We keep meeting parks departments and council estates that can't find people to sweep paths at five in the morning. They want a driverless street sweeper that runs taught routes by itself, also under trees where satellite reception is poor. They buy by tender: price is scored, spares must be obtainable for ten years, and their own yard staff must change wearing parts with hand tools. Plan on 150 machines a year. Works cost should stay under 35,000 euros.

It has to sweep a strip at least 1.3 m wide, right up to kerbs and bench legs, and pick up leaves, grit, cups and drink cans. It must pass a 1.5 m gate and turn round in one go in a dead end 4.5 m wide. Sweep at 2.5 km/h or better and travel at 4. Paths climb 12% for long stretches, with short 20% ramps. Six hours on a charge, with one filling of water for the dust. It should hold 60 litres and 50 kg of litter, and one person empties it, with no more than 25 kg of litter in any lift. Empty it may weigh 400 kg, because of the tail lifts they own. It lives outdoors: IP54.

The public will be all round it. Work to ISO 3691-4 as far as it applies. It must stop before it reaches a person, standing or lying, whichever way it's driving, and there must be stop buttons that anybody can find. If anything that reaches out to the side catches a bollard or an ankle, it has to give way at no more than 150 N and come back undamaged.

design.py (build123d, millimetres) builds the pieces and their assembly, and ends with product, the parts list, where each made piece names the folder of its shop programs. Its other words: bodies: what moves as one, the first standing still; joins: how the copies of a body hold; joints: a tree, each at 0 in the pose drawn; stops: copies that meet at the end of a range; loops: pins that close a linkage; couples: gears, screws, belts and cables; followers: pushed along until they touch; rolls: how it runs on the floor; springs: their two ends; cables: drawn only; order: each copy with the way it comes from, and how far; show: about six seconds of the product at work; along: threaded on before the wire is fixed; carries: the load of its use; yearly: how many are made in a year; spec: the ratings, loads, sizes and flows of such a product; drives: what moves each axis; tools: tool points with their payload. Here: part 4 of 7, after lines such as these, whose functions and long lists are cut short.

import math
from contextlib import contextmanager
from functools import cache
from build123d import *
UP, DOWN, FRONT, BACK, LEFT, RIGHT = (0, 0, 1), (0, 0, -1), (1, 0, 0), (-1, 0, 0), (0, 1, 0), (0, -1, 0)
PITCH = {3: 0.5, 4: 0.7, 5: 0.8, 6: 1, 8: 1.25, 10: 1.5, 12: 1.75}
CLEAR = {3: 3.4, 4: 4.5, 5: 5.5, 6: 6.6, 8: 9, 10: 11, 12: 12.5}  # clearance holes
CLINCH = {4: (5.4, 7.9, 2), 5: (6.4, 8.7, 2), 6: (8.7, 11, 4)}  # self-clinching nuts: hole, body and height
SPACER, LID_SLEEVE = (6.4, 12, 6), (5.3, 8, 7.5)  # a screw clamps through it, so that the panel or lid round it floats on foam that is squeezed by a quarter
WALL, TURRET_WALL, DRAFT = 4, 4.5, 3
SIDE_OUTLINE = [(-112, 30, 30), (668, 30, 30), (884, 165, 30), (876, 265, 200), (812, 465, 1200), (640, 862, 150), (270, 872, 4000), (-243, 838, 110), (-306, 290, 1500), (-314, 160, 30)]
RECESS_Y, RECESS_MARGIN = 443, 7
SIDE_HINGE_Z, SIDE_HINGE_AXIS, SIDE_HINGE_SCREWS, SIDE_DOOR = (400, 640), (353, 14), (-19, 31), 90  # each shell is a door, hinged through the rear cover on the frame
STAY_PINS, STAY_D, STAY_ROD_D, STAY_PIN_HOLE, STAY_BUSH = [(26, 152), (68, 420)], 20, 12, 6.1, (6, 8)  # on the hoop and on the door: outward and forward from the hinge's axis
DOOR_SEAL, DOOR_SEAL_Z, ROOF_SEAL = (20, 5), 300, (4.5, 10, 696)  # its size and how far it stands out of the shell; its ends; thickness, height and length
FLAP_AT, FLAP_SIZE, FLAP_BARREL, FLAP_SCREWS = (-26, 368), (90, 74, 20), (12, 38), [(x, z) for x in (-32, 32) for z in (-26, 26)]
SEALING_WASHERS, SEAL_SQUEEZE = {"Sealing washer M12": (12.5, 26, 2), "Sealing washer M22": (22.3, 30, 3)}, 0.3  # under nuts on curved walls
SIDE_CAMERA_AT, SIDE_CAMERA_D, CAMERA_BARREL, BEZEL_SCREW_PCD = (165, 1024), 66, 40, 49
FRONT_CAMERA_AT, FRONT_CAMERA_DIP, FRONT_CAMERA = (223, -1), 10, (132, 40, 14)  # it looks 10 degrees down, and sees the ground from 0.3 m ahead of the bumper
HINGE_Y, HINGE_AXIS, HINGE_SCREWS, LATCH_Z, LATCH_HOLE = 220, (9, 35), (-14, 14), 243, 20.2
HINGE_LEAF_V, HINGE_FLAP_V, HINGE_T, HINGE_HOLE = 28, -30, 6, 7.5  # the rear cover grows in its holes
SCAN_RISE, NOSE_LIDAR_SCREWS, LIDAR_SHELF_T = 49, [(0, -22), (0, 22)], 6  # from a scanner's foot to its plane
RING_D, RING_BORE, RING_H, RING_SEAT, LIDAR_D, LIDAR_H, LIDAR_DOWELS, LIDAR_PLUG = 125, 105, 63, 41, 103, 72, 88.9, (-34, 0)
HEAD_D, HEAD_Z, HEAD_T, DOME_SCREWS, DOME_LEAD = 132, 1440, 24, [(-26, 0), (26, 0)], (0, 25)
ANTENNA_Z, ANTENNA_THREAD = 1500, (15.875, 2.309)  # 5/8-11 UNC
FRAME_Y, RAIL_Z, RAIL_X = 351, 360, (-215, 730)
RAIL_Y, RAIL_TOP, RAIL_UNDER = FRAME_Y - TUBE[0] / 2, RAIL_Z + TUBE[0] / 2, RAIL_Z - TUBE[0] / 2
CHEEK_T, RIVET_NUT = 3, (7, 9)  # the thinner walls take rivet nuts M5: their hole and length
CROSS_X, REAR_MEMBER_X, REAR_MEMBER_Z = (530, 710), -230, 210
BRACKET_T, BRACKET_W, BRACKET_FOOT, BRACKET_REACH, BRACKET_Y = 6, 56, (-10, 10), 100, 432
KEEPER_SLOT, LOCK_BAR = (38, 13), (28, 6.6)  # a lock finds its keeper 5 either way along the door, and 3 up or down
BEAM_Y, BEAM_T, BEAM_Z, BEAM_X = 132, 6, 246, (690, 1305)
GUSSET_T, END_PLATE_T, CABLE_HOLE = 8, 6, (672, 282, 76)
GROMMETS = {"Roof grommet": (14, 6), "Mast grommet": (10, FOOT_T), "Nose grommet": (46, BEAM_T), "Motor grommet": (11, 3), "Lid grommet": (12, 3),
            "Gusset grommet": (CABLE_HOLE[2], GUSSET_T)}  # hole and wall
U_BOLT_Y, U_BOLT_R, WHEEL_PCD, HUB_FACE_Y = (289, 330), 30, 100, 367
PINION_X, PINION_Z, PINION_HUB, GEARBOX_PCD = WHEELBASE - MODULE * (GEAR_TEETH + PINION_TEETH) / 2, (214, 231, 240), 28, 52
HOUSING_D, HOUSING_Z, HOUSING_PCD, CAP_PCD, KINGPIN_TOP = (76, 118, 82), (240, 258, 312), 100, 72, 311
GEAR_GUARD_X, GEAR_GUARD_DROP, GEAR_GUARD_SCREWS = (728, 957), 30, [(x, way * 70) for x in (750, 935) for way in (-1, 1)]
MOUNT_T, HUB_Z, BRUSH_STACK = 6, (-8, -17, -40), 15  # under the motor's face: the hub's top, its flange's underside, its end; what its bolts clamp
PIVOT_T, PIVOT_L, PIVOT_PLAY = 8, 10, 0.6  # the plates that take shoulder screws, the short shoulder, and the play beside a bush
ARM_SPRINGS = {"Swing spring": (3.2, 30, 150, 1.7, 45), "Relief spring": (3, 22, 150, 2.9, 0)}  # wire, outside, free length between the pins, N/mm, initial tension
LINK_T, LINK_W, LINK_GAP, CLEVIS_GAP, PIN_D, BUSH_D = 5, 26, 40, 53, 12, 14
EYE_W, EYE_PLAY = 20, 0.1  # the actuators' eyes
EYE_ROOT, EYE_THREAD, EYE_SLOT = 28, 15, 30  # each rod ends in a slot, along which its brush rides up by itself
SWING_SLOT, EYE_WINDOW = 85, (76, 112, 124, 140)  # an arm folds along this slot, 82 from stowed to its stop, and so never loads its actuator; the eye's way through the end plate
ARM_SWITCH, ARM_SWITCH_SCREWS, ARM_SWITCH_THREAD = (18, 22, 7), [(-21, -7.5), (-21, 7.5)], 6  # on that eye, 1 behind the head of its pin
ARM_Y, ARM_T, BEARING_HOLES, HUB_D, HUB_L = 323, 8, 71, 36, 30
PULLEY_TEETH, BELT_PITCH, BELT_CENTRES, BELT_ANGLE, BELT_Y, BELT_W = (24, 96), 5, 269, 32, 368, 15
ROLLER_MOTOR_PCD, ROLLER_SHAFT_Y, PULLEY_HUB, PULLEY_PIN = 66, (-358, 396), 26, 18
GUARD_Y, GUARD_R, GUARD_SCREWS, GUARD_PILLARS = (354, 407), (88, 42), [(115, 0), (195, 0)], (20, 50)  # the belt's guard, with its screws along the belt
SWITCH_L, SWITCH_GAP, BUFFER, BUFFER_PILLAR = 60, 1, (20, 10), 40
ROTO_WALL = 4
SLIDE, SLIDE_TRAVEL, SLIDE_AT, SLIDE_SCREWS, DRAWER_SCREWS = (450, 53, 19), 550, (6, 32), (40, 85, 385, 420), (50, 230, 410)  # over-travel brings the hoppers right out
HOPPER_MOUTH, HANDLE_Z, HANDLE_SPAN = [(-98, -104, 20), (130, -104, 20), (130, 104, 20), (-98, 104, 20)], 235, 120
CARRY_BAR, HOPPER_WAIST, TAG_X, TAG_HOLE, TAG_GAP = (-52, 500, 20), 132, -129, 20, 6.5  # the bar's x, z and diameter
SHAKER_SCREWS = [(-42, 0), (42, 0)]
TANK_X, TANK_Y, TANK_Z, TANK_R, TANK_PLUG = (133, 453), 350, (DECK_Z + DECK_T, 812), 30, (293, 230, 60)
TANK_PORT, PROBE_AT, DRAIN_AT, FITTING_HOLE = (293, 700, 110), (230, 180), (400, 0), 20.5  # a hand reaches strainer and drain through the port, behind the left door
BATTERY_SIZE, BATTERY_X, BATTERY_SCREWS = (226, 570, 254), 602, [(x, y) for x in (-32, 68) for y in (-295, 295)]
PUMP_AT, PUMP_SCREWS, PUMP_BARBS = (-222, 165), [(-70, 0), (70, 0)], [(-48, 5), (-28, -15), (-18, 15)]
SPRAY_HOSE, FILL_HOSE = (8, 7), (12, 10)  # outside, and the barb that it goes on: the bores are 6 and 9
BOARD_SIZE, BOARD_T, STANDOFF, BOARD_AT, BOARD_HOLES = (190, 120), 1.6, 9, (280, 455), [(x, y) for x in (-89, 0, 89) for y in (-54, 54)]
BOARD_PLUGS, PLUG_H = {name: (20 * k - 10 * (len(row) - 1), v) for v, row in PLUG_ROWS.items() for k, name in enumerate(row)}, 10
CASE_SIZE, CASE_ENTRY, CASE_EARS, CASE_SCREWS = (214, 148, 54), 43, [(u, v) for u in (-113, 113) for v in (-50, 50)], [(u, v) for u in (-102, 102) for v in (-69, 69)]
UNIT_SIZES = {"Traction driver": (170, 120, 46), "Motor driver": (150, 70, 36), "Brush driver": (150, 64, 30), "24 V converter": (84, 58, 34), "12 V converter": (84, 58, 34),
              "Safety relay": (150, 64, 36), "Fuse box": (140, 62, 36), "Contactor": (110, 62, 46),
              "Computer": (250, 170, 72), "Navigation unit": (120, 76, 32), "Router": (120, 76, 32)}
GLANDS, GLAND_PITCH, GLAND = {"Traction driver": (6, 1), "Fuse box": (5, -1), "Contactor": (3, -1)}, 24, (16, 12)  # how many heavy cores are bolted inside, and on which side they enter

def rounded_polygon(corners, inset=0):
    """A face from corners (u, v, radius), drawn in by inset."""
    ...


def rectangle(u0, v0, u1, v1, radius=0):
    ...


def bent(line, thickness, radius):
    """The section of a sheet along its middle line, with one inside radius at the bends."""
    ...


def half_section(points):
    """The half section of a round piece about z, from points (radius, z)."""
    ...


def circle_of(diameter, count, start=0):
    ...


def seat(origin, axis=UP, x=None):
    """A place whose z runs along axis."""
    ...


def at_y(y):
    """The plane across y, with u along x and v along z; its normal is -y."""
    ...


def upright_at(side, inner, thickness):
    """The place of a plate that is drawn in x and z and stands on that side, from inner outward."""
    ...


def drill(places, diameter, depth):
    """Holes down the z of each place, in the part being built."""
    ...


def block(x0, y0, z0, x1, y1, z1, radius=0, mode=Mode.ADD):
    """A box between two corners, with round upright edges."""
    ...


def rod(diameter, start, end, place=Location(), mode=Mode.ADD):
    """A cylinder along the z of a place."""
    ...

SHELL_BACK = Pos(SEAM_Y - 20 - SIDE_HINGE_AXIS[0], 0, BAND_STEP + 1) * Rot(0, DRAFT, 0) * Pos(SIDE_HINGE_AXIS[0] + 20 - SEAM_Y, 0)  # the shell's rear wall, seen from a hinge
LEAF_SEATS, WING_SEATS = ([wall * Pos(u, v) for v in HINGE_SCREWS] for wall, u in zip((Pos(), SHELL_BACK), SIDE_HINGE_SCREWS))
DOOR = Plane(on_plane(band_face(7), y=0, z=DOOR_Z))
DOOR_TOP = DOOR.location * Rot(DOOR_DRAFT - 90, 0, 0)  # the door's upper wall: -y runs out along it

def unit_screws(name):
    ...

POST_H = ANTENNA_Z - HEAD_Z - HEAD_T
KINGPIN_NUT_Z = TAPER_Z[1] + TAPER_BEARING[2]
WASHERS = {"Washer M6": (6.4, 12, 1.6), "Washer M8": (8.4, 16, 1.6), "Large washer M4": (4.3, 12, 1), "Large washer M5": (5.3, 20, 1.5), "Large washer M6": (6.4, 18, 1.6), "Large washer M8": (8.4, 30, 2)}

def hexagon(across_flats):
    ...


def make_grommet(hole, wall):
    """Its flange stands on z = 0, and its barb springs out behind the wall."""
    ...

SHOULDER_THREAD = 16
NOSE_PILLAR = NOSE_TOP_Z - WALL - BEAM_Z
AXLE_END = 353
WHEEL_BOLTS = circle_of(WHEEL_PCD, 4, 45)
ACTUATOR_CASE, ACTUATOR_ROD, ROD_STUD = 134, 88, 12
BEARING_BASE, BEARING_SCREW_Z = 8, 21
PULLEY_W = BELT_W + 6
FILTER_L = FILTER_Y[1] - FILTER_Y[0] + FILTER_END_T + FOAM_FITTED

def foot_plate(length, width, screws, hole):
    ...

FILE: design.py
@cache
def make_pump():
    with BuildPart() as pump:
        foot_plate(156, 50, PUMP_SCREWS, CLEAR[5])
        block(-58, -32, 3, -10, 32, 66, 8)
        rod(56, -10, 58, seat((0, 0, 33), FRONT))
        for x, y in PUMP_BARBS:  # the inlet, and the two ends of a tee on the outlet
            rod(SPRAY_HOSE[1], 66, 80, Pos(x, y))
    return pump.part


@cache
def make_tank_plug():
    with BuildPart() as plug:
        neck, under = TANK_PLUG[2] / 2 + 0.4, -ROTO_WALL - 1.5
        revolve(half_section([(0, 8), (38, 8), (38, 0), (neck, 0), (neck, under), (neck + 1.2, under - 0.5), (neck - 2.4, -14), (0, -14)]))  # with a barb under the tank's wall
        drill([Pos(0, 20, 8)], 3, 23)  # breather
        rod(10, -208, 0, Pos(-14, 0))  # dip tube
        rod(26, -232, -200, Pos(-14, 0))  # strainer
        rod(14, -30, 0, Pos(14, 0))  # float valve
        for x, (_, barb), depth in ((-14, SPRAY_HOSE, 252), (14, FILL_HOSE, 50)):
            rod(barb, 8, 20, Pos(x, 0))
            drill([Pos(x, 0, 20)], barb - 2.5, depth)
    return plug.part


@cache
def make_port_plug():
    """As drawn tight: its wing nut has swelled the rubber behind the tank's wall."""
    with BuildPart() as plug:
        neck, under = TANK_PORT[2] / 2 + 0.4, -ROTO_WALL - 1.5
        revolve(half_section([(0, 4), (neck + 8, 4), (neck + 8, 0), (neck, 0), (neck, under), (neck + 1.2, under - 0.5), (neck - 2.4, -16), (0, -16)]))
        rod(16, 4, 14)
        block(-24, -2, 4, 24, 2, 20, 1.5)
    return plug.part


PROBE_L, PROBE_HEAD = 230, 14


@cache
def make_level_probe():
    with BuildPart() as probe:
        add(make_grommet(FITTING_HOLE, ROTO_WALL))
        rod(FITTING_HOLE - 2, -ROTO_WALL, 1.5)
        rod(FITTING_HOLE + 5, 1.5, PROBE_HEAD)
        rod(10, -PROBE_L, 0)
    return probe.part


DRAIN_NECK, BARB_L, COCK_H = 14, 14, 40


@cache
def make_drain_outlet():
    """Its flange lies on the tank's floor, which is z = 0."""
    # The seal under its flange is left out
    with BuildPart() as outlet:
        barb, end = FILL_HOSE[1] / 2, -DRAIN_NECK - BARB_L
        revolve(half_section([(4, end), (barb, end), (barb, -DRAIN_NECK), (10, -DRAIN_NECK), (10, 0), (17, 0), (16, 1.5), (8, 1.5), (4, -8)]))
    return outlet.part


@cache
def make_drain_cock():
    """It stands on z = 0, and its neck is the spout."""
    # Ball and lever are drawn shut, in one with the body
    with BuildPart() as cock:
        extrude(hexagon(24), COCK_H)
        rod(20, -DRAIN_NECK, 0)
        rod(FILL_HOSE[1], COCK_H, COCK_H + BARB_L)
        rod(10, 0, 20, seat((0, 0, COCK_H / 2), RIGHT))
        block(-36, -23, COCK_H / 2 - 6, 7, -19, COCK_H / 2 + 6, 1.5)
        for start, end in ((-DRAIN_NECK, COCK_H / 2 - 7), (COCK_H / 2 + 7, COCK_H + BARB_L)):
            rod(8, start, end, mode=Mode.SUBTRACT)
    return cock.part


@cache
def make_nozzle():
    with BuildPart() as nozzle:
        extrude(hexagon(15), 8)
        rod(12, 8, 24)
        rod(10, -8, 0)
        rod(SPRAY_HOSE[1], -20, -8)
        rod(2.5, -20, 24, mode=Mode.SUBTRACT)
    return nozzle.part


@cache
def make_handle():
    half = HANDLE_SPAN / 2
    with BuildPart() as handle:
        extrude(Plane.XZ * bent([(-half, 0), (-half, 26), (half, 26), (half, 0)], 14, 6), 9, both=True)
        drill([seat((way * half, 0, 0), DOWN) for way in (-1, 1)], 6, 13)
    return handle.part


HINGE_W = 48


@cache
def make_hinge_leaf():
    """In the door's frame: the leaf on the rear cover, with the outer knuckles on two legs."""
    (level, height), knuckle = HINGE_AXIS, seat((0, *HINGE_AXIS), FRONT)
    with BuildPart() as leaf:
        block(-HINGE_W / 2, level - 5, 0, HINGE_W / 2, HINGE_LEAF_V + 9, HINGE_T, 3)
        for way in (-1, 1):
            block(min(way * 12.2, way * HINGE_W / 2), level - 5, 0, max(way * 12.2, way * HINGE_W / 2), level + 5, height)
            rod(12, way * 12.2, way * HINGE_W / 2, knuckle)
        rod(6, -HINGE_W / 2, HINGE_W / 2, knuckle)
        drill([Pos(u, HINGE_LEAF_V) for u in HINGE_SCREWS], CLEAR[5], HINGE_T + 1)
    return leaf.part


@cache
def make_hinge_flap():
    """In the door's frame: the leaf on the door, with the middle knuckle."""
    wall = Plane(DOOR.location.inverse() * DOOR_TOP)
    with BuildPart() as flap:
        extrude(wall * rounded_polygon(rectangle(-HINGE_W / 2, HINGE_FLAP_V - 13, HINGE_W / 2, HINGE_FLAP_V + 13, 3)), HINGE_T)
        knuckle = wall.to_local_coords(Vector(0, *HINGE_AXIS))
        extrude(wall * rounded_polygon(rectangle(-11, knuckle.Y - 5, 11, knuckle.Y + 5)), knuckle.Z)
        rod(12, -12, 12, seat((0, *HINGE_AXIS), FRONT))
        rod(6.06, -12, 12, seat((0, *HINGE_AXIS), FRONT), Mode.SUBTRACT)
        drill([wall.location * Pos(u, HINGE_FLAP_V) for u in HINGE_SCREWS], 5, HINGE_T + 1)
    return flap.part


SIDE_KNUCKLE = seat((0, 0, SIDE_HINGE_AXIS[1]), LEFT)


@cache
def make_side_hinge_leaf():
    """The leaf on the rear cover, with the outer knuckles."""
    with BuildPart() as leaf:
        block(-29, -HINGE_W / 2, 0, -8, HINGE_W / 2, 7, 3)
        for way in (-1, 1):
            extrude(at_y(way * 12.2) * rounded_polygon([(-13, 3, 0), (-8, 1, 0), (3, 11, 0), (-3, 17, 0)]), HINGE_W / 2 - 12.2, dir=(0, way, 0))
            rod(12, way * 12.2, way * HINGE_W / 2, SIDE_KNUCKLE)
        rod(6, -HINGE_W / 2, HINGE_W / 2, SIDE_KNUCKLE)
        drill(LEAF_SEATS, CLEAR[5], 8)
    return leaf.part


@cache
def make_side_hinge_wing():
    """The leaf on the shell, with the middle knuckle."""
    with BuildPart() as wing:
        extrude(Plane(SHELL_BACK) * rounded_polygon(rectangle(9, -HINGE_W / 2, 39, HINGE_W / 2, 3)), 7)
        extrude(Plane(SHELL_BACK) * rounded_polygon(rectangle(3, -12, 12, 12)), 7)
        rod(12, -12, 12, SIDE_KNUCKLE)
        rod(6.06, -12, 12, SIDE_KNUCKLE, Mode.SUBTRACT)
        drill(WING_SEATS, CLEAR[5], 8)
    return wing.part


STAY_SHUT, STAY_OPEN = ((Vector(STAY_PINS[1]).rotate(Axis.Z, -angle) - Vector(STAY_PINS[0])).length for angle in (0, SIDE_DOOR))
STAY_NECK = STAY_SHUT - 26  # from the tube's eye to the shoulder that stops the rod


@cache
def make_stay_tube():
    # The catch that holds it fully out, and its release button, are left out
    along = seat((0, 0, 0), FRONT)
    with BuildPart() as tube:
        rod(22, 0.1 - EYE_W / 2, EYE_W / 2 - 0.1)
        rod(STAY_ROD_D, 0, 20, along)
        rod(STAY_D, 20, STAY_NECK + 8, along)
        rod(STAY_D - 2.9, 24, STAY_NECK, along, Mode.SUBTRACT)
        rod(STAY_ROD_D + 0.1, STAY_NECK, STAY_SHUT, along, Mode.SUBTRACT)
        drill([Pos()], STAY_BUSH[1], EYE_W)
    return tube.part


@cache
def make_stay_rod():
    """Drawn pushed in, about the tube's eye."""
    along, piston = seat((0, 0, 0), FRONT), STAY_NECK - (STAY_OPEN - STAY_SHUT)
    with BuildPart() as stay:
        rod(STAY_D - 3, piston - 40, piston, along)
        rod(STAY_ROD_D, piston, STAY_SHUT, along)
        rod(22, -EYE_W / 2, EYE_W / 2, Pos(STAY_SHUT, 0))
        drill([Pos(STAY_SHUT, 0)], PIN_D + 0.05, EYE_W)
    return stay.part


LOCK_TOP = SPACER[2] + 1.5


@cache
def make_lock_body():
    """It comes through the shell, whose outside is z = 0, and its foot bears on the side bracket."""
    end = BRACKET_Y - RECESS_Y
    with BuildPart() as body:
        revolve(half_section([(3.05, end), (LOCK_BAR[0] / 2, end), (LOCK_BAR[0] / 2, -WALL), (5, -WALL), (5, LOCK_TOP), (3.05, LOCK_TOP)]))
    return body.part


@cache
def make_lock_ring():
    """Its sleeve clamps the shell, and its flange holds the black panel."""
    with BuildPart() as ring:
        revolve(half_section([(5, 0), (SPACER[1] / 2, 0), (SPACER[1] / 2, SPACER[2]), (9, SPACER[2]), (9, LOCK_TOP), (5, LOCK_TOP)]))
    return ring.part


@cache
def make_lock_stud():
    """A hexagon key turns its cross bar behind the side bracket; a hand pushes the door to, and the bar's ramps draw it in by the last 2."""
    bar, head = BRACKET_Y - BRACKET_T - RECESS_Y - 0.1, LOCK_TOP + 0.1
    with BuildPart() as lock:
        revolve(half_section([(0, bar - 5), (3, bar - 5), (3, head), (4.4, head), (4.4, head + 1.5), (3.2, head + 3.3), (0, head + 3.3)]))
        ramp = [(0.8, bar - 9), (LOCK_BAR[1] / 2, bar - 5), (LOCK_BAR[1] / 2, bar - 2), (0.8, bar)]  # its wedge leads it into the keeper
        extrude(at_y(0) * rounded_polygon([*((x, z, 0) for x, z in ramp), *((-x, z, 0) for x, z in ramp[::-1])]), LOCK_BAR[0] / 2, both=True)
        extrude(Plane.XY.offset(head + 3.3) * hexagon(4), -2.5, mode=Mode.SUBTRACT)
    return lock.part


@cache
def make_door_seal():
    """As it is laid inside a shell's edge, from where it bears on the sides of the middle covers."""
    with BuildPart() as seal:
        with BuildSketch():
            add(rounded_polygon(SIDE_OUTLINE, WALL))
            add(rounded_polygon(SIDE_OUTLINE, WALL + DOOR_SEAL[0]), mode=Mode.SUBTRACT)
        extrude(amount=DOOR_SEAL[0])
        split(bisect_by=at_y(DOOR_SEAL_Z), keep=Keep.BOTTOM)
    return seal.part


@cache
def make_roof_seal():
    with BuildPart() as seal:
        block(0, -ROOF_SEAL[2] / 2, -ROOF_SEAL[1], ROOF_SEAL[0], ROOF_SEAL[2] / 2, 0)
    return seal.part


@cache
def make_slide_channel():
    """Along x as in the drawer, with its back on z = 0."""
    length, height, thickness = SLIDE
    with BuildPart() as channel:
        block(SLIDE_AT[0], -height / 2, 0, SLIDE_AT[0] + length, height / 2, thickness - 3)
        block(0, 5 - height / 2, 6, SLIDE_AT[0] + length - 4, height / 2 - 5, thickness - 6, mode=Mode.SUBTRACT)
        block(0, 10 - height / 2, 6, SLIDE_AT[0] + length - 4, height / 2 - 10, thickness, mode=Mode.SUBTRACT)
        block(SLIDE_AT[0], -4, 6, SLIDE_AT[0] + 4, 4, 8)  # stop
        drill([Pos(u, 0) for u in SLIDE_SCREWS], 5, 7)
    return channel.part


@cache
def make_slide_middle():
    """It runs half the travel in the channel, and the runner the other half in it."""
    # The balls and the locks are left out
    length, height, thickness = SLIDE
    start, end = SLIDE_AT[0], SLIDE_AT[0] + length - 4
    with BuildPart() as middle:
        block(start, 5.05 - height / 2, 6.05, end, height / 2 - 5.05, thickness - 6.05)
        block(start, 10.5 - height / 2, 7, end, height / 2 - 10.5, thickness - 2)
        block(0, -13, 9.5, end - 4, 13, 14.5, mode=Mode.SUBTRACT)
        block(0, -10, 9.5, end - 4, 10, thickness, mode=Mode.SUBTRACT)
        block(0, -5, 0, start + 4 + SLIDE_TRAVEL / 2, 5, 8.2, mode=Mode.SUBTRACT)
        block(start, -4, 9.5, start + 4, 4, 11)  # stop
    return middle.part


@cache
def make_slide_runner():
    start, end, thickness = SLIDE_AT[0], SLIDE_AT[0] + SLIDE[0] - 8, SLIDE[2]
    with BuildPart() as runner:
        block(start, -12.95, 9.55, end, 12.95, 14.45)
        block(start, -9.5, 10, end, 9.5, thickness)
        block(0, -5, 0, start + 4 + SLIDE_TRAVEL / 2, 5, 11.2, mode=Mode.SUBTRACT)
        block(start - 20, -7, 11.5, start, 7, 16)  # release lever
        drill([Pos(u, 0, thickness) for u in DRAWER_SCREWS], 5, 7)
    return runner.part


LATCH_REACH, LATCH_T = 27.2, 3  # from the door's face to the cam, which lies just behind the rear cover


@cache
def make_latch_body():
    with BuildPart() as body:
        revolve(half_section([(5.05, -17), (10, -17), (10, 0), (14, 0), (13, 4), (5.05, 4)]))
    return body.part


@cache
def make_latch_knob():
    with BuildPart() as knob:
        rod(10, -LATCH_REACH, 4.2)
        block(-4, -13, 4.2, 4, 13, 14, 3)
        block(-3.5, -3.5, 0.3 - LATCH_REACH - LATCH_T, 3.5, 3.5, -LATCH_REACH)
        drill([seat((0, 0, -LATCH_REACH), DOWN)], 4, 10)
    return knob.part


@cache
def make_latch_cam():
    with BuildPart() as cam:
        with BuildSketch():
            add(rounded_polygon(rectangle(-8, -32, 8, 8, 6)))
            Rectangle(7.2, 7.2, mode=Mode.SUBTRACT)
        extrude(amount=LATCH_T)
    return cam.part


# ---------------------------------------------------------------- bought electrics and sensors

@cache
def make_battery():
    length, width, height = BATTERY_SIZE
    with BuildPart() as battery:
        block(-length / 2, -width / 2, 0, length / 2, width / 2, height, 10)
        block(-50, -width / 2 - 19, 0, 86, width / 2 + 19, 4, 5)
        drill([Pos(x, y) for x, y in BATTERY_SCREWS], CLEAR[6], 5)
        for y in (-200, 200):
            rod(26, height, height + 20, Pos(-60, y))  # poles
        drill([Pos(-60, 200, height + 20)], 8, 16)
        block(-75, -15, height, -45, 15, height + 14, 3)  # CAN socket
    return battery.part


POLE_FUSE_H = 18


@cache
def make_pole_fuse():
    with BuildPart() as fuse:
        block(-15, -15, 0, 15, 45, POLE_FUSE_H, 4)
        drill([Pos()], 8.4, POLE_FUSE_H)
    return fuse.part


def gland_seats(name):
    count, way = GLANDS.get(name, (0, 1))
    return [seat((way * UNIT_SIZES[name][1] / 2, GLAND_PITCH * (k - (count - 1) / 2), GLAND[0] - 3), (way, 0, 0)) for k in range(count)]


@cache
def make_unit(name):
    """A cased electrical unit with two ears along y, glands for its heavy cores, and on top a keyed socket for angled plugs, and ribs or a second socket."""
    (length, width, height), rows = UNIT_SIZES[name], (1, -1) if name in ("Fuse box", "Safety relay") else (1,)
    with BuildPart() as unit:
        foot_plate(width, length, unit_screws(name), CLEAR[4])
        block(-width / 2, 13 - length / 2, 3, width / 2, length / 2 - 13, height - 8, 3)
        with BuildSketch(Plane.XY.offset(height - 8)):
            with Locations(*[(0, row * (length / 2 - 25)) for row in rows]):
                Rectangle(width - 12, 16)
            if len(rows) == 1:
                with Locations((0, -12)):
                    with GridLocations(9, 0, int(width // 9) - 1, 1):
                        Rectangle(3, length - 58)
        extrude(amount=8)
        for place in gland_seats(name):
            rod(GLAND[0], -3, GLAND[1], place)
    return unit.part


@cache
def make_board_case():
    # The gasket and the rubber inserts of its split cable entry are left out
    half_u, half_v, height = CASE_SIZE[0] / 2, CASE_SIZE[1] / 2, CASE_SIZE[2]
    with BuildPart() as case:
        foot_plate(CASE_SIZE[0] + 24, 120, CASE_EARS, CLEAR[4])
        block(-half_u, -half_v, 0, half_u, half_v, height, 5)
        block(2.5 - half_u, 2.5 - half_v, 3, half_u - 2.5, half_v - 2.5, height, 3, Mode.SUBTRACT)
        for points, boss, top, size in ((BOARD_HOLES, 6, STANDOFF, 3), (CASE_SCREWS, 9, height, 4)):
            for point in points:
                rod(boss, 3, top, Pos(*point))
            drill([Pos(u, v, top) for u, v in points], size, 2 * size)
        for u, _ in BOARD_PLUGS.values():
            drill([seat((u, -half_v, CASE_ENTRY), RIGHT)], 6.5, 4)
    return case.part


@cache
def make_board_lid():
    with BuildPart() as lid:
        foot_plate(*CASE_SIZE[:2], CASE_SCREWS, CLEAR[4])
    return lid.part


STUD_L = 12


def stud(length=STUD_L):
    """The hollow M12 stud by which a fitting is clamped to a cover."""
    rod(12, -length, 0)


@cache
def make_sonar():
    with BuildPart() as sonar:
        with BuildSketch():
            SlotOverall(38, 20)
        extrude(amount=6)
        chamfer(sonar.edges().group_by(Axis.Z)[-1], 1)
        stud(STUD_L + 8)
    return sonar.part


@cache
def make_front_camera():
    with BuildPart() as camera:
        width, height, depth = FRONT_CAMERA
        block(-width / 2, -height / 2, 0, width / 2, height / 2, depth, 10)
        for x in (-40, 40):
            rod(22, depth, depth + 4, Pos(x, 0))
        stud()
    return camera.part


@cache
def make_side_camera():
    with BuildPart() as camera:
        r = SIDE_CAMERA_D / 2
        revolve(half_section([(0, -34), (CAMERA_BARREL / 2, -34), (CAMERA_BARREL / 2, 0), (r, 0), (r, 4), (r - 4, 7), (20, 7), (17, 3), (11, 3), (7, 7), (0, 8)]))
        for x, y in circle_of(BEZEL_SCREW_PCD, 6, 30):  # the sunk screws of its bezel
            rod(6.5, 4, 7, Pos(x, y), Mode.SUBTRACT)
            rod(5, 4, 6.5, Pos(x, y))
            extrude(Pos(x, y, 6.5) * hexagon(2), -1.5, mode=Mode.SUBTRACT)
    return camera.part


SPEAKER_DEPTH = 42


@cache
def make_speaker():
    with BuildPart() as speaker:
        revolve(half_section([(40, 0), (46, 0), (46, 4), (42, 4), (26, 26), (26, SPEAKER_DEPTH), (0, SPEAKER_DEPTH), (0, 12), (12, 16)]))
    return speaker.part


@cache
def make_lamp():
    with BuildPart() as lamp:
        block(-75, -34, 0, 75, 34, 22, 14)
        fillet(lamp.edges().group_by(Axis.Z)[-1], 8)
        stud()
    return lamp.part


@cache
def make_roof_antenna(diameter, height):
    with BuildPart() as antenna:
        revolve(half_section([(0, 0), (diameter / 2, 0), (diameter / 2 - 4, height - 3, height / 2), (diameter / 8, height), (0, height)]))
        stud()
    return antenna.part


@cache
def make_stop_button():
    with BuildPart() as button:
        revolve(half_section([(0, -16), (11, -16), (11, 0), (15, 0), (15, 14), (10, 14), (10, 24), (20, 24), (20, 32), (16, 36), (0, 38)]))
    return button.part


@cache
def make_stop_contacts():
    with BuildPart() as contacts:
        block(-15, -15, 0, 15, 15, 46, 3)
        drill([Pos()], 22, 12)
    return contacts.part


@cache
def make_control_head(diameter, grip):
    """A button, or with a grip a knob or key."""
    with BuildPart() as head:
        revolve(half_section([(0, -14), (11, -14), (11, 0), (diameter / 2, 0), (diameter / 2, 6), (diameter / 2 - 3, 8), (diameter / 2 - 4, 11), (0, 11)]))
        if grip:
            block(-grip / 2, 5 - diameter / 2, 11, grip / 2, diameter / 2 - 5, 28, 1)
            drill([seat((0, 0, 20), FRONT)], 7, grip)
    return head.part


ISOLATOR_GLANDS = [Pos(way * 15, 0, 46) for way in (-1, 1)]


@cache
def make_isolator():
    with BuildPart() as isolator:
        block(-30, -30, 0, 30, 30, 46, 6)
        for place in ISOLATOR_GLANDS:
            rod(GLAND[0], 0, GLAND[1], place)
        drill([Pos()], 22, 12)
    return isolator.part


@cache
def make_warning_lamp():
    with BuildPart() as lamp:
        block(-55, -15, 0, 55, 15, 10, 10)
        fillet(lamp.edges().group_by(Axis.Z)[-1], 4)
        stud()
    return lamp.part


@cache
def make_hopper_tag():
    with BuildPart() as tag:
        add(make_grommet(TAG_HOLE, ROTO_WALL))
        rod(TAG_HOLE - 2, -ROTO_WALL, 1.5)
    return tag.part


INLET_TAIL = (16, -38)


def inlet_tail(way):
    """The end of an inlet's barb or gland, which points to the door's hinges."""
    return seat((way * (FLAP_BARREL[0] - INLET_TAIL[0]), 0, INLET_TAIL[1]), (-way, 0, 0))


@cache
def make_flap_socket(way):
    length, width, height = FLAP_SIZE
    with BuildPart() as socket:
        block(-length / 2, -width / 2, 0, length / 2, width / 2, height - 5, 5)
        block(2 - length / 2, 2 - width / 2, height - 5, length / 2 - 2, width / 2 - 14, height, 4)  # sprung lid
        rod(12, 2 - length / 2, length / 2 - 2, seat((0, width / 2 - 7, height - 3), FRONT))
        rod(FLAP_BARREL[1] - 2, INLET_TAIL[1] + 9, 0, Pos(way * FLAP_BARREL[0], 0))
        rod(14, INLET_TAIL[1] - 7, 0, Pos(way * (FLAP_BARREL[0] + 10), 0))  # elbow
        rod(FILL_HOSE[1], -INLET_TAIL[0] - 10, 0, inlet_tail(way))
        drill([seat((x, y, 0), DOWN) for x, y in FLAP_SCREWS], 4, 8)
    return socket.part


@cache
def make_roof_lidar():
    r = LIDAR_D / 2
    with BuildPart() as lidar:
        revolve(half_section([(0, 0), (r, 0), (r, 20), (r - 1.5, 20), (r - 1.5, 58), (r, 58), (r, LIDAR_H - 4), (r - 4, LIDAR_H), (0, LIDAR_H)]))
        rod(12, -14, 0, Pos(*LIDAR_PLUG))
        drill([seat((0, 0, 0), DOWN)], 6.35, 8)  # 1/4-20 UNC
        drill([seat((0, way * LIDAR_DOWELS / 2, 0), DOWN) for way in (-1, 1)], 4.05, 6)
    return lidar.part


@cache
def make_lidar_screw():
    with BuildPart() as screw:
        revolve(half_section([(0, -12.7), (3.175, -12.7), (3.175, 0), (5.5, 0), (5.5, 6), (0, 6)]))
        extrude(Plane.XY.offset(6) * hexagon(4.8), -3, mode=Mode.SUBTRACT)
    return screw.part


@cache
def make_nose_lidar():
    with BuildPart() as lidar:
        block(-30, -30, 0, 30, 30, 36, 6)
        revolve(half_section([(0, 36), (28, 36), (25, 66), (22, 69), (0, 69)]))
        drill([seat((x, y, 0), DOWN) for x, y in NOSE_LIDAR_SCREWS], 4, 9)
    return lidar.part


@cache
def make_dome_camera():
    with BuildPart() as camera:
        revolve(half_section([(0, 0), (40, 0), (40, -36), (34, -42), (34, -72, 29), (0, -72)]))
        drill([Pos(x, y) for x, y in DOME_SCREWS], 4, 9)
    return camera.part


@cache
def make_satellite_antenna():
    with BuildPart() as antenna:
        revolve(half_section([(0, 0), (24, 0), (46, 18), (64, 20), (65, 28), (58, 36, 20), (0, 41)]))
        drill([seat((0, 0, 0), DOWN)], ANTENNA_THREAD[0], 18)
    return antenna.part


@cache
def make_safety_switch():
    """Its face lies on z = 0."""
    with BuildPart() as switch:
        rod(12, -SWITCH_L, 0)
    return switch.part


@cache
def make_arm_switch():
    """In the swing eye's frame, standing on z = 0; its face looks along x."""
    length, width, height = ARM_SWITCH
    with BuildPart() as switch:
        block(-EYE_ROOT, -width / 2, 0, length - EYE_ROOT, width / 2, height, 2)
        drill([Pos(x, y) for x, y in ARM_SWITCH_SCREWS], CLEAR[3], height)
    return switch.part


# ---------------------------------------------------------------- list of pieces

PIECES = {}
STEEL, STAINLESS, ALUMINIUM = "mild steel S235", "stainless steel 304", "aluminium 6061-T6"
WHITE, BLACK, COATED, ZINC, BARE = "#eceef0 plastic", "#232427 plastic", "#26272a paint", "zinc steel", "aluminium"


def xyz(point):
    return [round(c, 5) + 0 for c in Vector(point)]


def made(material, finish, *names, **more):
    for name in names:
        PIECES[name] = {"folder": name.lower().replace(" ", "_"), "material": material, "finish": finish, **more}


def bought(name, sold_as, material=None, finish=None, grams=None, threads=None, **more):
    words = {"bought": sold_as, "material": material, "finish": finish, "grams": grams, "threads": threads, **more}
    PIECES[name] = {key: value for key, value in words.items() if value}


def male(size, start, end, pitch=None):
    return {"male": True, "d": size, "pitch": pitch or PITCH[size], "from": xyz(start), "to": xyz(end)}


def female(size, start, end, pitch=None):
    return {**male(size, start, end, pitch), "male": False}


def tapped(size, points, start, end, pitch=None):
    return [female(size, (x, y, start), (x, y, end), pitch) for x, y in points]


def stud_thread(length=STUD_L):
    return [male(12, (0, 0, 0), (0, 0, -length), 1)]


made("ASA", WHITE, "Left shell", "Right shell", "Turret", "Front cover", "Rear cover", "Rear door", "Sonar bezel")
made("ASA", BLACK, "Nose cover", "Belt guard", "Motor cover", "Motor cap")
made("acrylic", "#08080a plastic", "Side panel")
made("PA12", "#eceef0 paint", "Visor")
made("PA12", COATED, "Camera pod")
made("aluminium 5052-H32", "#eceef0 paint", "Step top", "Step side", "Service lid")
made("foam", "black rubber", "Panel gasket", "Filter gasket", "Deck gasket", "Port gasket", "Service gasket")
made("rubber EPDM", "black rubber", "Front skirt", "Rear skirt", "Side skirt", "Axle rubber")
made("HDPE", "#4a4d52 plastic", "Hopper")
made("HDPE", "#e6e4da plastic", "Tank")
made("PVC", "grey plastic", "Exhaust duct")
made("acetal (POM)", BLACK, "Eye spacer")
made("brass C360", "brass", "Slotted eye", "Swing eye")
made(STEEL, COATED, "Rail", "Cross member", "Rear member", "Cheek", "Tunnel side", "Bulkhead", "Hood", "Splitter", "Drawer", "Filter rail", "Axle pad", "Gusset", "Nose beam", "Beam tie", "End plate", "Anchor", "Battery tray", "Hoop", "Waist tube",
     "Waist stub", "Deck", "Side bracket", "Filter box", "Filter frame", "Fan wall", "Filter lid", "Shelf", "Mast post", "Mast plate", "Fork crown", "Fork leg", "Inner tube", "Inner mount", "Inner arm", "Inner horn",
     "Hanger", "Lift lever", "Lift hub", "Roller arm", "Motor arm", "Lidar shelf", "Lidar arm", "Hinge bar", "Hinge web", "Lintel", "Stay lug", "Cock tab", "Radio plate")
made(STEEL, COATED, "Bumper guide", threads=tapped(12, [(0, 0)], END_PLATE_T, 0, 1))
made(STEEL, "#3c3f44 paint", "Bumper", "Bumper carrier")
made(STEEL, ZINC, "Striker", "Kingpin cap", "Wheel spacer", "Kingpin housing", "Brush hub")
made(STAINLESS, "stainless steel", "Post", "Swing plate", "Clevis plate", "Link bar", "Link tube", "Link pin", "Relief pin", "Bumper rod", "Head plate", "Outrigger mount", "Nozzle bar", "Mast foot", "Mast rod", "Tank strap", "Cross strip", "Side strip", "Latch cam")
made("steel C45", ZINC, "Front axle", "Lift shaft", "Roller shaft")
made("steel C45", ZINC, "Kingpin", threads=[male(30, (0, 0, KINGPIN_TOP), (0, 0, KINGPIN_NUT_Z - 1), 1.5)])
made("steel C45", "blackened steel", "Steering gear", "Steering pinion")

made("aluminium 5052-H32", BARE, "Cover lug", "Driver plate", "Supply plate", "Brush plate", "Gear guard", "Guard plate", "Inlet plate", "Hinge plate", "Grille plate",
     "Door stile", "Door rib", "Door strap", "Service frame")
made(ALUMINIUM, BARE, "Post block", "Magnet holder", "Carry bar")
made(ALUMINIUM, "#eceef0 paint", "Lidar ring")
made(ALUMINIUM, "#eceef0 paint", "Mast head", threads=[female(10, (0, 0, HEAD_T), (0, 0, 0))])
made(ALUMINIUM, BARE, "Antenna post", threads=[male(10, (0, 0, -3), (0, 0, -16)), male(ANTENNA_THREAD[0], (0, 0, POST_H + 16), (0, 0, POST_H + 4), ANTENNA_THREAD[1])])
made("stainless steel 304", "stainless steel", "Bumper spring")
made("FR4", "green plastic", "Controller board")

AXLE = "differential axle 34:1 with brushless motor 48 V 1.2 kW, spring brake 24 V 16 N m and encoder"
bought("Axle housing", AXLE, "steel", COATED, 14000)
bought("Half shaft", AXLE, "steel", ZINC, 2600, tapped(10, WHEEL_BOLTS, HUB_FACE_Y, AXLE_END + 0.5))
bought("Traction motor", AXLE, "aluminium", BARE, 9500)
bought("Traction brake", AXLE, "steel", ZINC, 2700)
bought("Traction encoder", AXLE, "aluminium", COATED, 200)
bought("U-bolt", "U-bolt M10 for a tube of 50", "steel", ZINC, 130, [male(10, (x, 0, 62), (x, 0, 30)) for x in (-U_BOLT_R, U_BOLT_R)])
bought("Rear tyre", "solid rubber wheel 300 x 100, four holes on 100", "rubber", "black rubber", 4200)
bought("Rear rim", "solid rubber wheel 300 x 100, four holes on 100", "steel", COATED, 3000)
bought("Front tyre", "solid rubber wheel 200 x 80 for two 6204", "rubber", "black rubber", 1700)
bought("Front rim", "solid rubber wheel 200 x 80 for two 6204", "cast iron", COATED, 2000)
bought("Wheel bearing inner", "sealed ball bearing 6204-2RS", "steel", "steel", 40)
bought("Wheel bearing outer", "sealed ball bearing 6204-2RS", "steel", "steel", 66)
bought("Taper cone", "tapered roller bearing 30206", "steel", "steel", 150)
bought("Taper cup", "tapered roller bearing 30206", "steel", "steel", 80)
bought("Kingpin seal", "lip seal DIN 3760 38 x 62 x 7", "rubber NBR", "black rubber", 22)
bought("Kingpin nut", "self-locking shaft nut KM6, M30 x 1.5", "steel", "steel", 43, tapped(30, [(0, 0)], 0, 7, 1.5))
bought("Encoder magnet", "disc magnet 6 x 3, magnetised across its diameter", "magnet NdFeB", "chrome", 0.6)
bought("Steering encoder", "absolute magnetic encoder 24 V, CAN", "aluminium", BLACK, 60)
SERVO = "servo gearmotor 48 V 200 W, planetary 25:1, with encoder"
bought("Steering motor", SERVO, "aluminium", COATED, 2600, tapped(5, circle_of(GEARBOX_PCD, 4, 45), 0, 11))
bought("Steering output", SERVO, "steel", "steel", 130, tapped(5, [(0, 0)], PINION_Z[0] - BEAM_Z + 0.5, PINION_Z[0] - BEAM_Z + 13.5))
GEARMOTOR = "brushless gear motor 48 V 100 W, planetary 25:1, with Hall sensors and moulded lead, IP65"
bought("Brush motor", GEARMOTOR, "aluminium", COATED, 3200)
bought("Brush output", GEARMOTOR, "steel", "steel", 350, tapped(8, [(0, 0)], HUB_Z[2] + 0.5, HUB_Z[2] + 21))
bought("Outer brush", "side brush 424, polypropylene block with nylon bristles", "nylon bristles", "#2b2c2f plastic", 1600)
bought("Inner brush", "low side brush 424, polypropylene block with nylon bristles", "nylon bristles", "#2b2c2f plastic", 1400)
SMALL_ACTUATOR = "linear actuator 24 V 500 N, stroke 50, self-locking, rod end M10, with end switches and potentiometer, IP65"
LARGE_ACTUATOR = "linear actuator 24 V 1000 N, stroke 50, self-locking, rod end M10, with end switches and potentiometer, IP65"
bought("Arm actuator", SMALL_ACTUATOR, "aluminium", BARE, 650)
bought("Arm actuator rod", SMALL_ACTUATOR, "steel", "chrome", 130, [male(10, (0, 0, 0), (ROD_STUD, 0, 0))])
bought("Lift actuator", LARGE_ACTUATOR, "aluminium", BARE, 1100)
bought("Lift actuator rod", LARGE_ACTUATOR, "steel", "chrome", 130, [male(10, (0, 0, 0), (ROD_STUD, 0, 0))])
for name, (wire, outside, free, rate, tension) in ARM_SPRINGS.items():
    bought(name, f"extension spring {wire} x {outside} x {free} with swivel eyes, {rate} N/mm" + f", initial tension {tension} N" * bool(tension), "stainless steel", "stainless steel", round(2 * wire * outside))
CASTOR = "spring-loaded swivel castor 75, side bracket, travel 40, 150 to 400 N"
bought("Castor bracket", CASTOR, "steel", ZINC, 330)
bought("Castor fork", CASTOR, "steel", ZINC, 320)
bought("Castor wheel", CASTOR, "polyurethane", "#27406e plastic", 150)
bought("Buffer", "rubber buffer 20 x 10 with stud M6", "rubber", "black rubber", 10, [male(6, (0, 0, 0), (0, 0, -10))])
bought("Door buffer", "rubber buffer 25 x 40 with stud M6", "rubber EPDM", "black rubber", 30, [male(6, (0, 0, 0), (0, 0, -15))])
bought("Guide bush", "flanged plain bearing 20 x 23 x 7.5", "acetal (POM)", BLACK, 2)
bought("Eye bush", "inner ring 12 x 14 x 20", "stainless steel", "stainless steel", 6)
bought("Lock pin", "ball lock pin 6 x 36", "stainless steel", "stainless steel", 25)
bought("Thumb screw", "knurled screw DIN 653 M5 x 12 with locking patch", "stainless steel", "stainless steel", 11, [male(5, (0, 0, 0), (0, 0, -12))])
bought("Post bush", "flanged plain bearing 20 x 23 x 16.5", "acetal (POM)", BLACK, 3)
bought("Link bush", "flanged plain bearing 12 x 14 x 6", "acetal (POM)", BLACK, 1)
bought("Pivot bush", "flanged plain bearing 12 x 14 x 9", "acetal (POM)", BLACK, 1)
for length in (PIVOT_L, EYE_W):
    bought(f"Shoulder screw {length}", f"shoulder screw ISO 7379 12 x {length}, M10", "steel", "blackened steel", 25 + length, [male(10, (0, 0, 0), (0, 0, -SHOULDER_THREAD))])
bought("Flange bearing", "two-bolt flange bearing unit KFL004, bore 20, sealed", "zinc", BARE, 130)
bought("Bearing insert", "two-bolt flange bearing unit KFL004, bore 20, sealed", "steel", "steel", 70, [female(5, (0, 16.5, BEARING_SCREW_Z), (0, 10, BEARING_SCREW_Z))])
bought("Roller", "roller brush 280 x 600, slotted polypropylene core with nylon bristles", "nylon bristles", "#2b2c2f plastic", 5500)
bought("Roller motor", "brushless motor 48 V 800 W, 3000 rpm, with Hall sensors", "aluminium", COATED, 4800, tapped(6, circle_of(ROLLER_MOTOR_PCD, 4), 0, 13))
bought("Roller output", "brushless motor 48 V 800 W, 3000 rpm, with Hall sensors", "steel", "steel", 180, tapped(5, [(0, 0)], ARM_Y - BELT_Y - PULLEY_W / 2 + 0.5, ARM_Y - BELT_Y - PULLEY_W / 2 + 13.5))
bought("Motor pulley", "toothed pulley HTD 5M, 24 teeth, bore 14 with keyway", "aluminium", BARE, 60)
bought("Roller pulley", "toothed pulley HTD 5M, 96 teeth, bore 20 with cross hole", "aluminium", BARE, 750)
bought("Belt", "toothed belt HTD 850-5M-15", "rubber", "black rubber", 50)
bought("Hub pin", "spring pin ISO 8752 6 x 36", "spring steel", "blackened steel", 5)
bought("Roller pin", "spring pin ISO 8752 6 x 70", "spring steel", "blackened steel", 10)
bought("Stop dowel", "ISO2338 8x24")
bought("Lidar dowel", "ISO2338 4x10")
bought("Diamond pin", "ground diamond dowel pin 4 x 10, shank m6, head f7 with lands of 0.8", "stainless steel", "stainless steel", 1)
bought("E-clip", "DIN6799 10")
bought("Large washer M4", "washer DIN 9021 4.3 x 12 x 1", "steel", ZINC, 1)
bought("Large washer M5", "washer 5.3 x 20 x 1.5", "steel", ZINC, 3)
bought("Large washer M8", "washer 8.4 x 30 x 2", "steel", ZINC, 10)
bought("Washer M6", "ISO7089 M6", finish="blackened steel")
bought("Washer M8", "ISO7089 M8")
for size in (5, 8, 10):
    bought(f"Lock nut M{size}", f"ISO7040 M{size}")
for size in CLINCH:
    bought(f"Clinch nut M{size}", f"CLINCH M{size}")
for length in (12, 15, 25):
    bought(f"Stud M5x{length}", f"STUD M5x{length}")
bought("Wing nut", "DIN315 M5")
bought("Nut M6", "ISO4032 M6")
bought("Spacer", "spacer ring 6.4 x 12 x 6", "aluminium", BARE, 1)
bought("Lid sleeve", "spacer ring 5.3 x 8 x 7.5", "aluminium", BARE, 1)
bought("Thin nut M10", "ISO4035 M10")
bought("Thin nut M12", "ISO4035 M12x1")
bought("Fitting nut", "flanged lock nut M12 x 1", "PA6", BLACK, 2, tapped(12, [(0, 0)], 0, 6, 1))
for name, (bore, outside, thickness) in SEALING_WASHERS.items():
    bought(name, f"rubber washer {bore} x {outside} x {thickness}", "rubber EPDM", "black rubber", 1)
for name, (hole, wall) in GROMMETS.items():
    bought(name, f"cable grommet for a hole of {hole} in a wall of {wall}", "rubber EPDM", "black rubber", hole // 10)
bought("Large washer M6", "washer DIN 9021 6.4 x 18 x 1.6", "steel", "blackened steel", 3)
bought("Thin nut M20", "lock nut M20 x 1.5", "brass", "nickel", 8, tapped(20, [(0, 0)], 0, 4, 1.5))
bought("Thin nut M40", "lock nut M40 x 1.5", "PA6", BLACK, 8, tapped(40, [(0, 0)], 0, 6, 1.5))
for length in sorted({NOSE_PILLAR, BUFFER_PILLAR, GEAR_GUARD_DROP, *GUARD_PILLARS}):
    bought(f"Pillar {length}", f"hexagon pillar M6 x {length}, male and female", "steel", ZINC, length, [male(6, (0, 0, 0), (0, 0, -8)), female(6, (0, 0, length), (0, 0, length - 14))])
bought("Blower", "brushless blower motor 48 V 450 W, 4500 rpm, with driver, scroll and impeller", "aluminium", BARE, 4200)
bought("Impeller", "brushless blower motor 48 V 450 W, 4500 rpm, with driver, scroll and impeller", "aluminium", BARE, 700)
bought("Filter", "pleated polyester filter cartridge 190 x 436, 4 m2, with its end seal and two inserts M5", "polyester", "#d9d6c8 plastic", 1900, tapped(5, SHAKER_SCREWS, FILTER_L, FILTER_L - 12))
bought("Shaker", "vibration motor 24 V 30 W", "aluminium", COATED, 900)
bought("Pump", "diaphragm pump 24 V 30 W with bypass at 3 bar", "PP", BLACK, 1100)
bought("Tank plug", "tank plug 60 with dip tube, strainer, breather and float valve", "rubber EPDM", "black rubber", 160)
bought("Port plug", "expanding plug 110 with wing nut", "rubber EPDM", "black rubber", 210)
bought("Level probe", "capacitive level probe 230, 24 V, CAN, in a rubber plug, IP67", "rubber EPDM", "black rubber", 70)
bought("Drain outlet", "flush tank outlet M20 x 1.5 with seal and barb 10", "brass", "brass", 40, [male(20, (0, 0, 0), (0, 0, -DRAIN_NECK), 1.5)])
bought("Drain cock", "bulkhead ball valve M20 x 1.5, bore 8, with lever and barb 10", "brass", "nickel", 130, [male(20, (0, 0, 0), (0, 0, -DRAIN_NECK), 1.5)])
bought("Nozzle", "fan spray nozzle M10 x 1, 0.1 l/min, with anti-drip valve 0.5 bar and barb for 8 mm tube", "brass", "brass", 28, [male(10, (0, 0, 0), (0, 0, -8), 1)])
bought("Handle", "bow handle 120 with brass inserts M6", "PA6", BLACK, 60, tapped(6, [(way * HANDLE_SPAN / 2, 0) for way in (-1, 1)], 0, 13))
bought("Hinge leaf", "raised torque hinge 3 N m, opening 180 degrees", "zinc", COATED, 115)
bought("Hinge flap", "raised torque hinge 3 N m, opening 180 degrees", "zinc", COATED, 70,
       [female(5, *((DOOR.location.inverse() * DOOR_TOP * Pos(u, HINGE_FLAP_V, z)).position for z in (0, HINGE_T))) for u in HINGE_SCREWS])
bought("Side hinge leaf", "cranked torque hinge 3 N m", "zinc", "#eceef0 paint", 70)
bought("Side hinge wing", "cranked torque hinge 3 N m", "zinc", "#eceef0 paint", 75)
STAY = f"telescopic door stay {STAY_SHUT:.0f} to {STAY_OPEN:.0f}, 1500 N, that stops and latches when fully out"
bought("Stay tube", STAY, "stainless steel", "stainless steel", 220)
bought("Stay rod", STAY, "stainless steel", "stainless steel", 240)
bought("Stay bush", "plain bearing 6 x 8 x 20", "acetal (POM)", BLACK, 1)
bought("Lock body", "quarter-turn fastener with hexagon socket and detent", "stainless steel", "blackened steel", 10, [male(10, (0, 0, -WALL), (0, 0, LOCK_TOP), 1)])
bought("Lock ring", "flanged sleeve nut M10 x 1", "stainless steel", "blackened steel", 4, tapped(10, [(0, 0)], 0, LOCK_TOP, 1))
bought("Lock stud", "quarter-turn fastener with hexagon socket and detent", "stainless steel", "blackened steel", 10)
bought("Door seal", "self-adhesive strip of soft, half-open EPDM foam 20 x 20", "foam", "#b4b7ba plastic", 75)
bought("Roof seal", "self-adhesive EPDM foam strip 10 x 4.5", "foam", "#b4b7ba plastic", 4)
TELESCOPE = "over-travel telescopic slide 450 x 53 x 19, travel 550, 100 kg a pair, locking in and out"
bought("Slide channel", TELESCOPE, "stainless steel", "stainless steel", 750, tapped(5, [(u, 0) for u in SLIDE_SCREWS], 0, 6))
bought("Slide middle", TELESCOPE, "stainless steel", "stainless steel", 600)
bought("Slide runner", TELESCOPE, "stainless steel", "stainless steel", 550, tapped(5, [(u, 0) for u in DRAWER_SCREWS], SLIDE[2], SLIDE[2] - 7))
bought("Latch body", "quarter-turn latch with wing knob and detent", "zinc", COATED, 35, [male(20, (0, 0, 0), (0, 0, -17), 1.5)])
bought("Latch knob", "quarter-turn latch with wing knob and detent", "zinc", COATED, 25, tapped(4, [(0, 0)], 0.3 - LATCH_REACH - LATCH_T, 10 - LATCH_REACH))
bought("Battery", "lithium iron phosphate battery 51.2 V 120 Ah, with protection, thermistors and CAN", "steel", "#2f4f7a paint", 58000, tapped(8, [(-60, 200)], BATTERY_SIZE[2] + 20, BATTERY_SIZE[2] + 4))
bought("Pole fuse", "battery terminal fuse 58 V 125 A in its insulated holder", "PA6", "#b3201a plastic", 90)
CASE = "electronics case 214 x 148 x 57 with split cable entry, IP66"
bought("Board case", CASE, "PC", "grey plastic", 330, tapped(3, BOARD_HOLES, STANDOFF, STANDOFF - 6) + tapped(4, CASE_SCREWS, CASE_SIZE[2], CASE_SIZE[2] - 8))
bought("Board lid", "lid with gasket for the " + CASE, "PC", "grey plastic", 120)
for name, sold_as, grams in (("Traction driver", "brushless motor driver 48 V 100 A, CAN, with inputs for a safe stop (SS1, SS2) and safely limited speed", 1500),
                             ("Motor driver", "brushless servo driver 48 V 30 A, CAN", 450), ("Brush driver", "two-channel brushless driver 48 V 2 x 8 A, CAN, with safe torque off", 350),
                             ("24 V converter", "converter 48 V to 24 V 15 A", 300), ("12 V converter", "converter 48 V to 12 V 15 A", 300),
                             ("Safety relay", "configurable two-channel safety relay 24 V with two paths: emergency stop with delay and monitored reset, protective stop with automatic restart", 350),
                             ("Fuse box", "fuse box 58 V with key relay, charge relay and seven branch fuses", 550), ("Contactor", "contactor 48 V 150 A with precharge, coil 24 V", 480),
                             ("Computer", "sealed vehicle computer 12 V 60 W with Ethernet switch", 3600), ("Navigation unit", "RTK satellite and inertial receiver 12 V 4 W", 350),
                             ("Router", "mobile router 12 V 6 W with remote stop receiver", 350)):
    bought(name, sold_as + ", IP65", "aluminium", "#3a3d42 paint", grams)
bought("Speaker", "voice alarm speaker 92, 12 V 10 W, with an adhesive rim, IP65", "ABS", BLACK, 220)
bought("Vent", "self-adhesive vent membrane 92, IP66", "polyester", BLACK, 3)
bought("Warning lamp", "amber LED flasher 12 V 3 W, M12 stud", "PC", "#e08a1e plastic", 50, stud_thread())
bought("Rivet nut", "flush rivet nut M5 x 9", "steel", ZINC, 1.5, tapped(5, [(0, 0)], RIVET_NUT[1], 0))
bought("Sonar", "ultrasonic sensor 24 V, CAN, M12 stud", "PBT", "#111113 plastic", 25, stud_thread(STUD_L + 8))
bought("Front camera", "stereo camera 12 V 4 W, field 90 x 60 degrees, M12 stud", "aluminium", "#111113 plastic", 140, stud_thread())
bought("Side camera", "wide-angle camera 12 V 2 W, M40 barrel", "aluminium", "#111113 plastic", 110, [male(CAMERA_BARREL, (0, 0, 0), (0, 0, -34), 1.5)])
bought("Dome camera", "dome camera 12 V 4 W", "aluminium", "#2a2c30 plastic", 320, tapped(4, DOME_SCREWS, 0, -9))
bought("Lamp", "sealed LED work light 24 V 12 W, M12 stud", "PC", WHITE, 260, stud_thread())
bought("Radio antenna", "stud antenna 2.4 GHz, M12", "ASA", "#b9bcc0 plastic", 50, stud_thread())
bought("Router antenna", "stud antenna 4G and 5G, M12", "ASA", WHITE, 70, stud_thread())
bought("Satellite antenna", "survey satellite antenna, 5/8-11", "ASA", WHITE, 400, tapped(ANTENNA_THREAD[0], [(0, 0)], 0, 18, ANTENNA_THREAD[1]))
bought("Roof lidar", "16-beam lidar 12 V 8 W", "aluminium", "#17282e plastic", 830, tapped(6.35, [(0, 0)], 0, 8, 1.27))
bought("Lidar screw", "socket screw 1/4-20 UNC x 1/2", "stainless steel", "stainless steel", 6, [male(6.35, (0, 0, 0), (0, 0, -12.7), 1.27)])
for name in ("Nose lidar", "Corner lidar"):
    bought(name, "outdoor safety laser scanner 24 V 4 W, with switched fields and two safe outputs, IP67", "aluminium", BLACK, 250, tapped(4, NOSE_LIDAR_SCREWS, 0, 9))
bought("Arm switch", "flat inductive safety switch 24 V, that closes within 4 of steel, IP67", "PBT", "#d8b020 plastic", 10)
bought("Stop button", "emergency stop button 40, M22, with two break contacts", "PC", "#d0201c plastic", 35, [male(22, (0, 0, 0), (0, 0, -16), 1.5)])
bought("Stop contacts", "emergency stop button 40, M22, with two break contacts", "PA6", BLACK, 30, tapped(22, [(0, 0)], 0, 12, 1.5))
CONTROLS = {"Isolator": ("Isolator knob", "Isolator"), "Key": ("Key switch", "Key contacts"), "Reset": ("Reset button", "Reset contacts")}
for (head, contacts), sold_as, finish, grams in zip(CONTROLS.values(), ("battery isolator 58 V 150 A for a padlock", "key switch 58 V", "push button with one make contact"), ("#d0201c plastic", BLACK, "#2458b0 plastic"), (230, 30, 30)):
    bought(head, sold_as + ", M22, IP65", "PA6", finish, 35, [male(22, (0, 0, 0), (0, 0, -14), 1.5)])
    bought(contacts, sold_as + ", M22, IP65", "PA6", BLACK, grams, tapped(22, [(0, 0)], 0, 12, 1.5))
for name, sold_as in (("Bumper switch", "flush inductive safety switch 24 V, M12, that closes within 4 of steel"), ("Hopper switch", "coded safety switch 24 V, M12, that closes within 10 of its tag")):
    bought(name, sold_as, "brass", "nickel", 40, [male(12, (0, 0, -SWITCH_L), (0, 0, 0), 1)])
bought("Hopper tag", "coded tag in a rubber plug for a hole of 20", "rubber EPDM", "#d8b020 plastic", 3)
for name, sold_as in (("Charge socket", "charging inlet 58 V 20 A with pilot contact and flap"), ("Water inlet", "water inlet with flap, check valve and barb 10")):
    bought(name, sold_as + ", brass inserts M4", "PA6", "#1b1c1f plastic", 150, tapped(4, FLAP_SCREWS, 0, 8))


# ---------------------------------------------------------------- assembly: each copy with its place, its body and its step

PLACES, BODIES, JOINS, ORDER, JOINTS, LOOPS, DRIVES, SPRINGS, STOPS, FOLLOWERS = {}, {"frame": []}, [], [], [], [], [], [], [], []
BENCHES = [ORDER]
FLIP = Rot(180, 0, 0)
BUTTON, CAP, HEX, SET = "ISO7380", "ISO4762", "ISO4017", "ISO4026"
SCREW_NAMES = {BUTTON: "Button screw", CAP: "Cap screw", HEX: "Bolt", SET: "Set screw", "ISO10642": "Countersunk screw", "ISO7045": "Pan screw", "TAPPING": "Tapping screw"}


def axis_of(place):
    return Plane(place).z_dir


def copies(name, places, body="frame"):
    known = PLACES.setdefault(name, [])
    names = [f"{name}-{len(known) + k + 1}" for k in range(len(places))]
    known.extend(places)
    BODIES.setdefault(body, []).extend(names)
    return names


def put(names, way=None, travel=0):
    """One step of the order; way is a direction, or a list of straight moves from the place outward."""
    how = {} if way is None else {"path": [xyz(move) for move in way]} if isinstance(way, list) else {"from": xyz(way), "travel": travel}
    BENCHES[-1].append({"put": list(names), **how})
    return names


def turned(place, angle):
    """What the last step put in ends its way with a turn."""
    BENCHES[-1][-1]["turn"] = {"at": xyz(place.position), "axis": xyz(axis_of(place)), "angle": angle}


def fit(name, places, way=None, travel=0, body="frame"):
    return put(copies(name, places, body), way, travel)


def fit_along(name, places, travel, body="frame", then=()):
    """Copies that each come along their own z: from above it, or from below if travel is negative. then: the rest of the way out."""
    names, ways = copies(name, places, body), {}
    for copy, place in zip(names, places):
        ways.setdefault(tuple(xyz(axis_of(place) * math.copysign(1, travel))), []).append(copy)
    for way, together in ways.items():
        put(together, [Vector(way) * abs(travel), *then] if then else way, abs(travel))
    return names


def screws(standard, size, length, places, body="frame", then=()):
    code = f"{'' if standard == 'TAPPING' else 'M'}{size}x{length}"
    name = f"{SCREW_NAMES[standard]} {code}"
    bought(name, f"{standard} {code}")
    return fit_along(name, places, length + 3, body, then)


def join(kind, these, those):
    JOINS.extend([a, b, kind] for a in these for b in those)


def pair(kind, these, those):
    JOINS.extend([a, b, kind] for a, b in zip(these, those))


@contextmanager
def aside(name, way=None, travel=0):
    """What is fitted within is built on the bench, and then put in as one."""
    BENCHES.append([])
    yield
    ORDER.append({"group": name, "steps": BENCHES.pop()})
    put(["@" + name], way, travel)


def hinge(name, on, place, moves=None, **more):
    JOINTS.append({"name": name, "type": "hinge", "on": on, "moves": moves or name, "at": xyz(place.position), "axis": xyz(axis_of(place)), **more})


def slide(name, on, place, **more):
    hinge(name, on, place, type="slide", **more)


def loop(first, second, place):
    LOOPS.append({"between": [first, second], "at": xyz(place.position), "axis": xyz(axis_of(place))})


def drive(joint, by, rated, peak, speed, **more):
    DRIVES.append({"joint": joint, "by": by, "rated": rated, "peak": peak, "speed": speed, **more})


def spring(copy, first, start, second, end):
    SPRINGS.append({"copy": copy, "from": [first, xyz(start.position)], "to": [second, xyz(end.position)]})


def stop(joint, position, *between):
    STOPS.append({"joint": joint, "at": position, "between": list(between)})


def at(place, points, z=0):
    return [place * Pos(u, v, z) for u, v in points]


def behind(places, depth):
    """The places turned over, on the far side of a wall."""
    return [place * Pos(0, 0, -depth) * FLIP for place in places]


def outward(side, x, y, z):
    """A place on that side whose z points out of the robot, and whose y points up."""
    return seat((x, side * y, z), (0, side, 0), (-side, 0, 0))


def both(x, y, z):
    return [outward(side, x, y, z) for side in (-1, 1)]


def lengthwise(y, z):
    """The places of a tube along x on each side, with its holes outward."""
    return [Pos(0, -y, z) * FLIP, Pos(0, y, z)]


def uprights(inner, thickness):
    return [upright_at(side, inner, thickness) for side in (-1, 1)]


def actuator(name, on, moves, case, eye, way, kind="Arm actuator", pulls=True):
    """An actuator from the pin at case to the pin at eye, which lies in the far end of its slot if it pulls, and in the near end, before a switch, if it pushes."""
    along, length = (eye.position - case.position).normalized(), EYE_SLOT if pulls else SWING_SLOT
    slot = seat(eye.position, axis_of(case), along) * Pos(-EYE_SLOT * pulls, 0)
    hinge(name + " actuator", on, case)
    slide(name + " rod", name + " actuator", seat(case.position, along))
    slide(name + " float", name + " rod", seat(eye.position, -along if pulls else along), range=[0, length], holds_by="load")
    loop(name + " float", moves, eye)
    with aside(name + " actuator", way):
        unit = put(copies(kind, [seat(case.position, axis_of(case), along)], name + " actuator") + copies(kind + " rod", [slot * Pos(-EYE_ROOT, 0)], name + " rod"))
        sliding = fit("Slotted eye" if pulls else "Swing eye", [slot], along, 20, name + " rod") + fit_along("Eye bush", [eye * Pos(0, 0, -EYE_W / 2)], 30, name + " float")
        if not pulls:
            fit_along("Arm switch", [slot * Pos(0, 0, EYE_W / 2)], 15, name + " rod")
            screws("ISO7045", 3, 12, at(slot, ARM_SWITCH_SCREWS, EYE_W / 2 + ARM_SWITCH[2]), name + " rod")
    for position in (0, length):
        stop(name + " float", position, *sliding)
    FOLLOWERS.append({"joint": name + " float", "between": sliding[::-1], "toward": -1})  # weight or spring keeps the pin in that end
    return unit


def arm_spring(name, first, start, second, end, way, travel):
    spring(*fit(name, [seat(start.position, end.position - start.position, axis_of(start))], way, travel, first), first, start, second, end)


def washered(washer, standard, size, length, places, body="frame"):
    fit_along(washer, places, 10, body)
    return screws(standard, size, length, [place * Pos(0, 0, WASHERS[washer][2]) for place in places], body)


def end_screw(size, length, place, body, shaft=()):
    """A screw and a large washer that hold a hub on the end of its shaft."""
    # Screws without a lock nut go in with medium threadlocker, which is listed, as glue, only on the motors' shafts
    join("glue", shaft, washered(f"Large washer M{size}", BUTTON, size, length, [place], body))


def lock_nuts(size, places, body="frame"):
    fit_along(f"Lock nut M{size}", places, 14, body)


# Clinch nuts and studs are drawn at the size of their holes, without the knurl that the sheet flows into
def clinch_nuts(sheet, size, places, thickness):
    join("press", sheet, fit_along(f"Clinch nut M{size}", behind(places, thickness), 10))


def studs(sheet, length, places, thickness):
    join("press", sheet, fit_along(f"Stud M5x{length}", [place * Pos(0, 0, -thickness) for place in places], -length - 3))


def pillars(length, places, body="frame"):
    fit_along(f"Pillar {length}", places, 20, body)


def fitting(name, places, wall=WALL, curved=False, body="frame"):
    """Fittings on a cover, each with the nut on its stud."""
    fit_along(name, places, 30, body)
    if curved:
        fit_along("Sealing washer M12", behind(places, wall - SEAL_SQUEEZE / 2), 20)
        wall += SEALING_WASHERS["Sealing washer M12"][2] - SEAL_SQUEEZE
    fit_along("Fitting nut", behind(places, wall), 20, body)


# The frame, in its welding jig
ACROSS = Rot(0, 0, 90)
rails = fit("Rail", lengthwise(RAIL_Y, RAIL_Z))
members = fit("Cross member", [Pos(x, 0, RAIL_Z) * ACROSS for x in CROSS_X], UP, 60)
join("weld", rails, members)
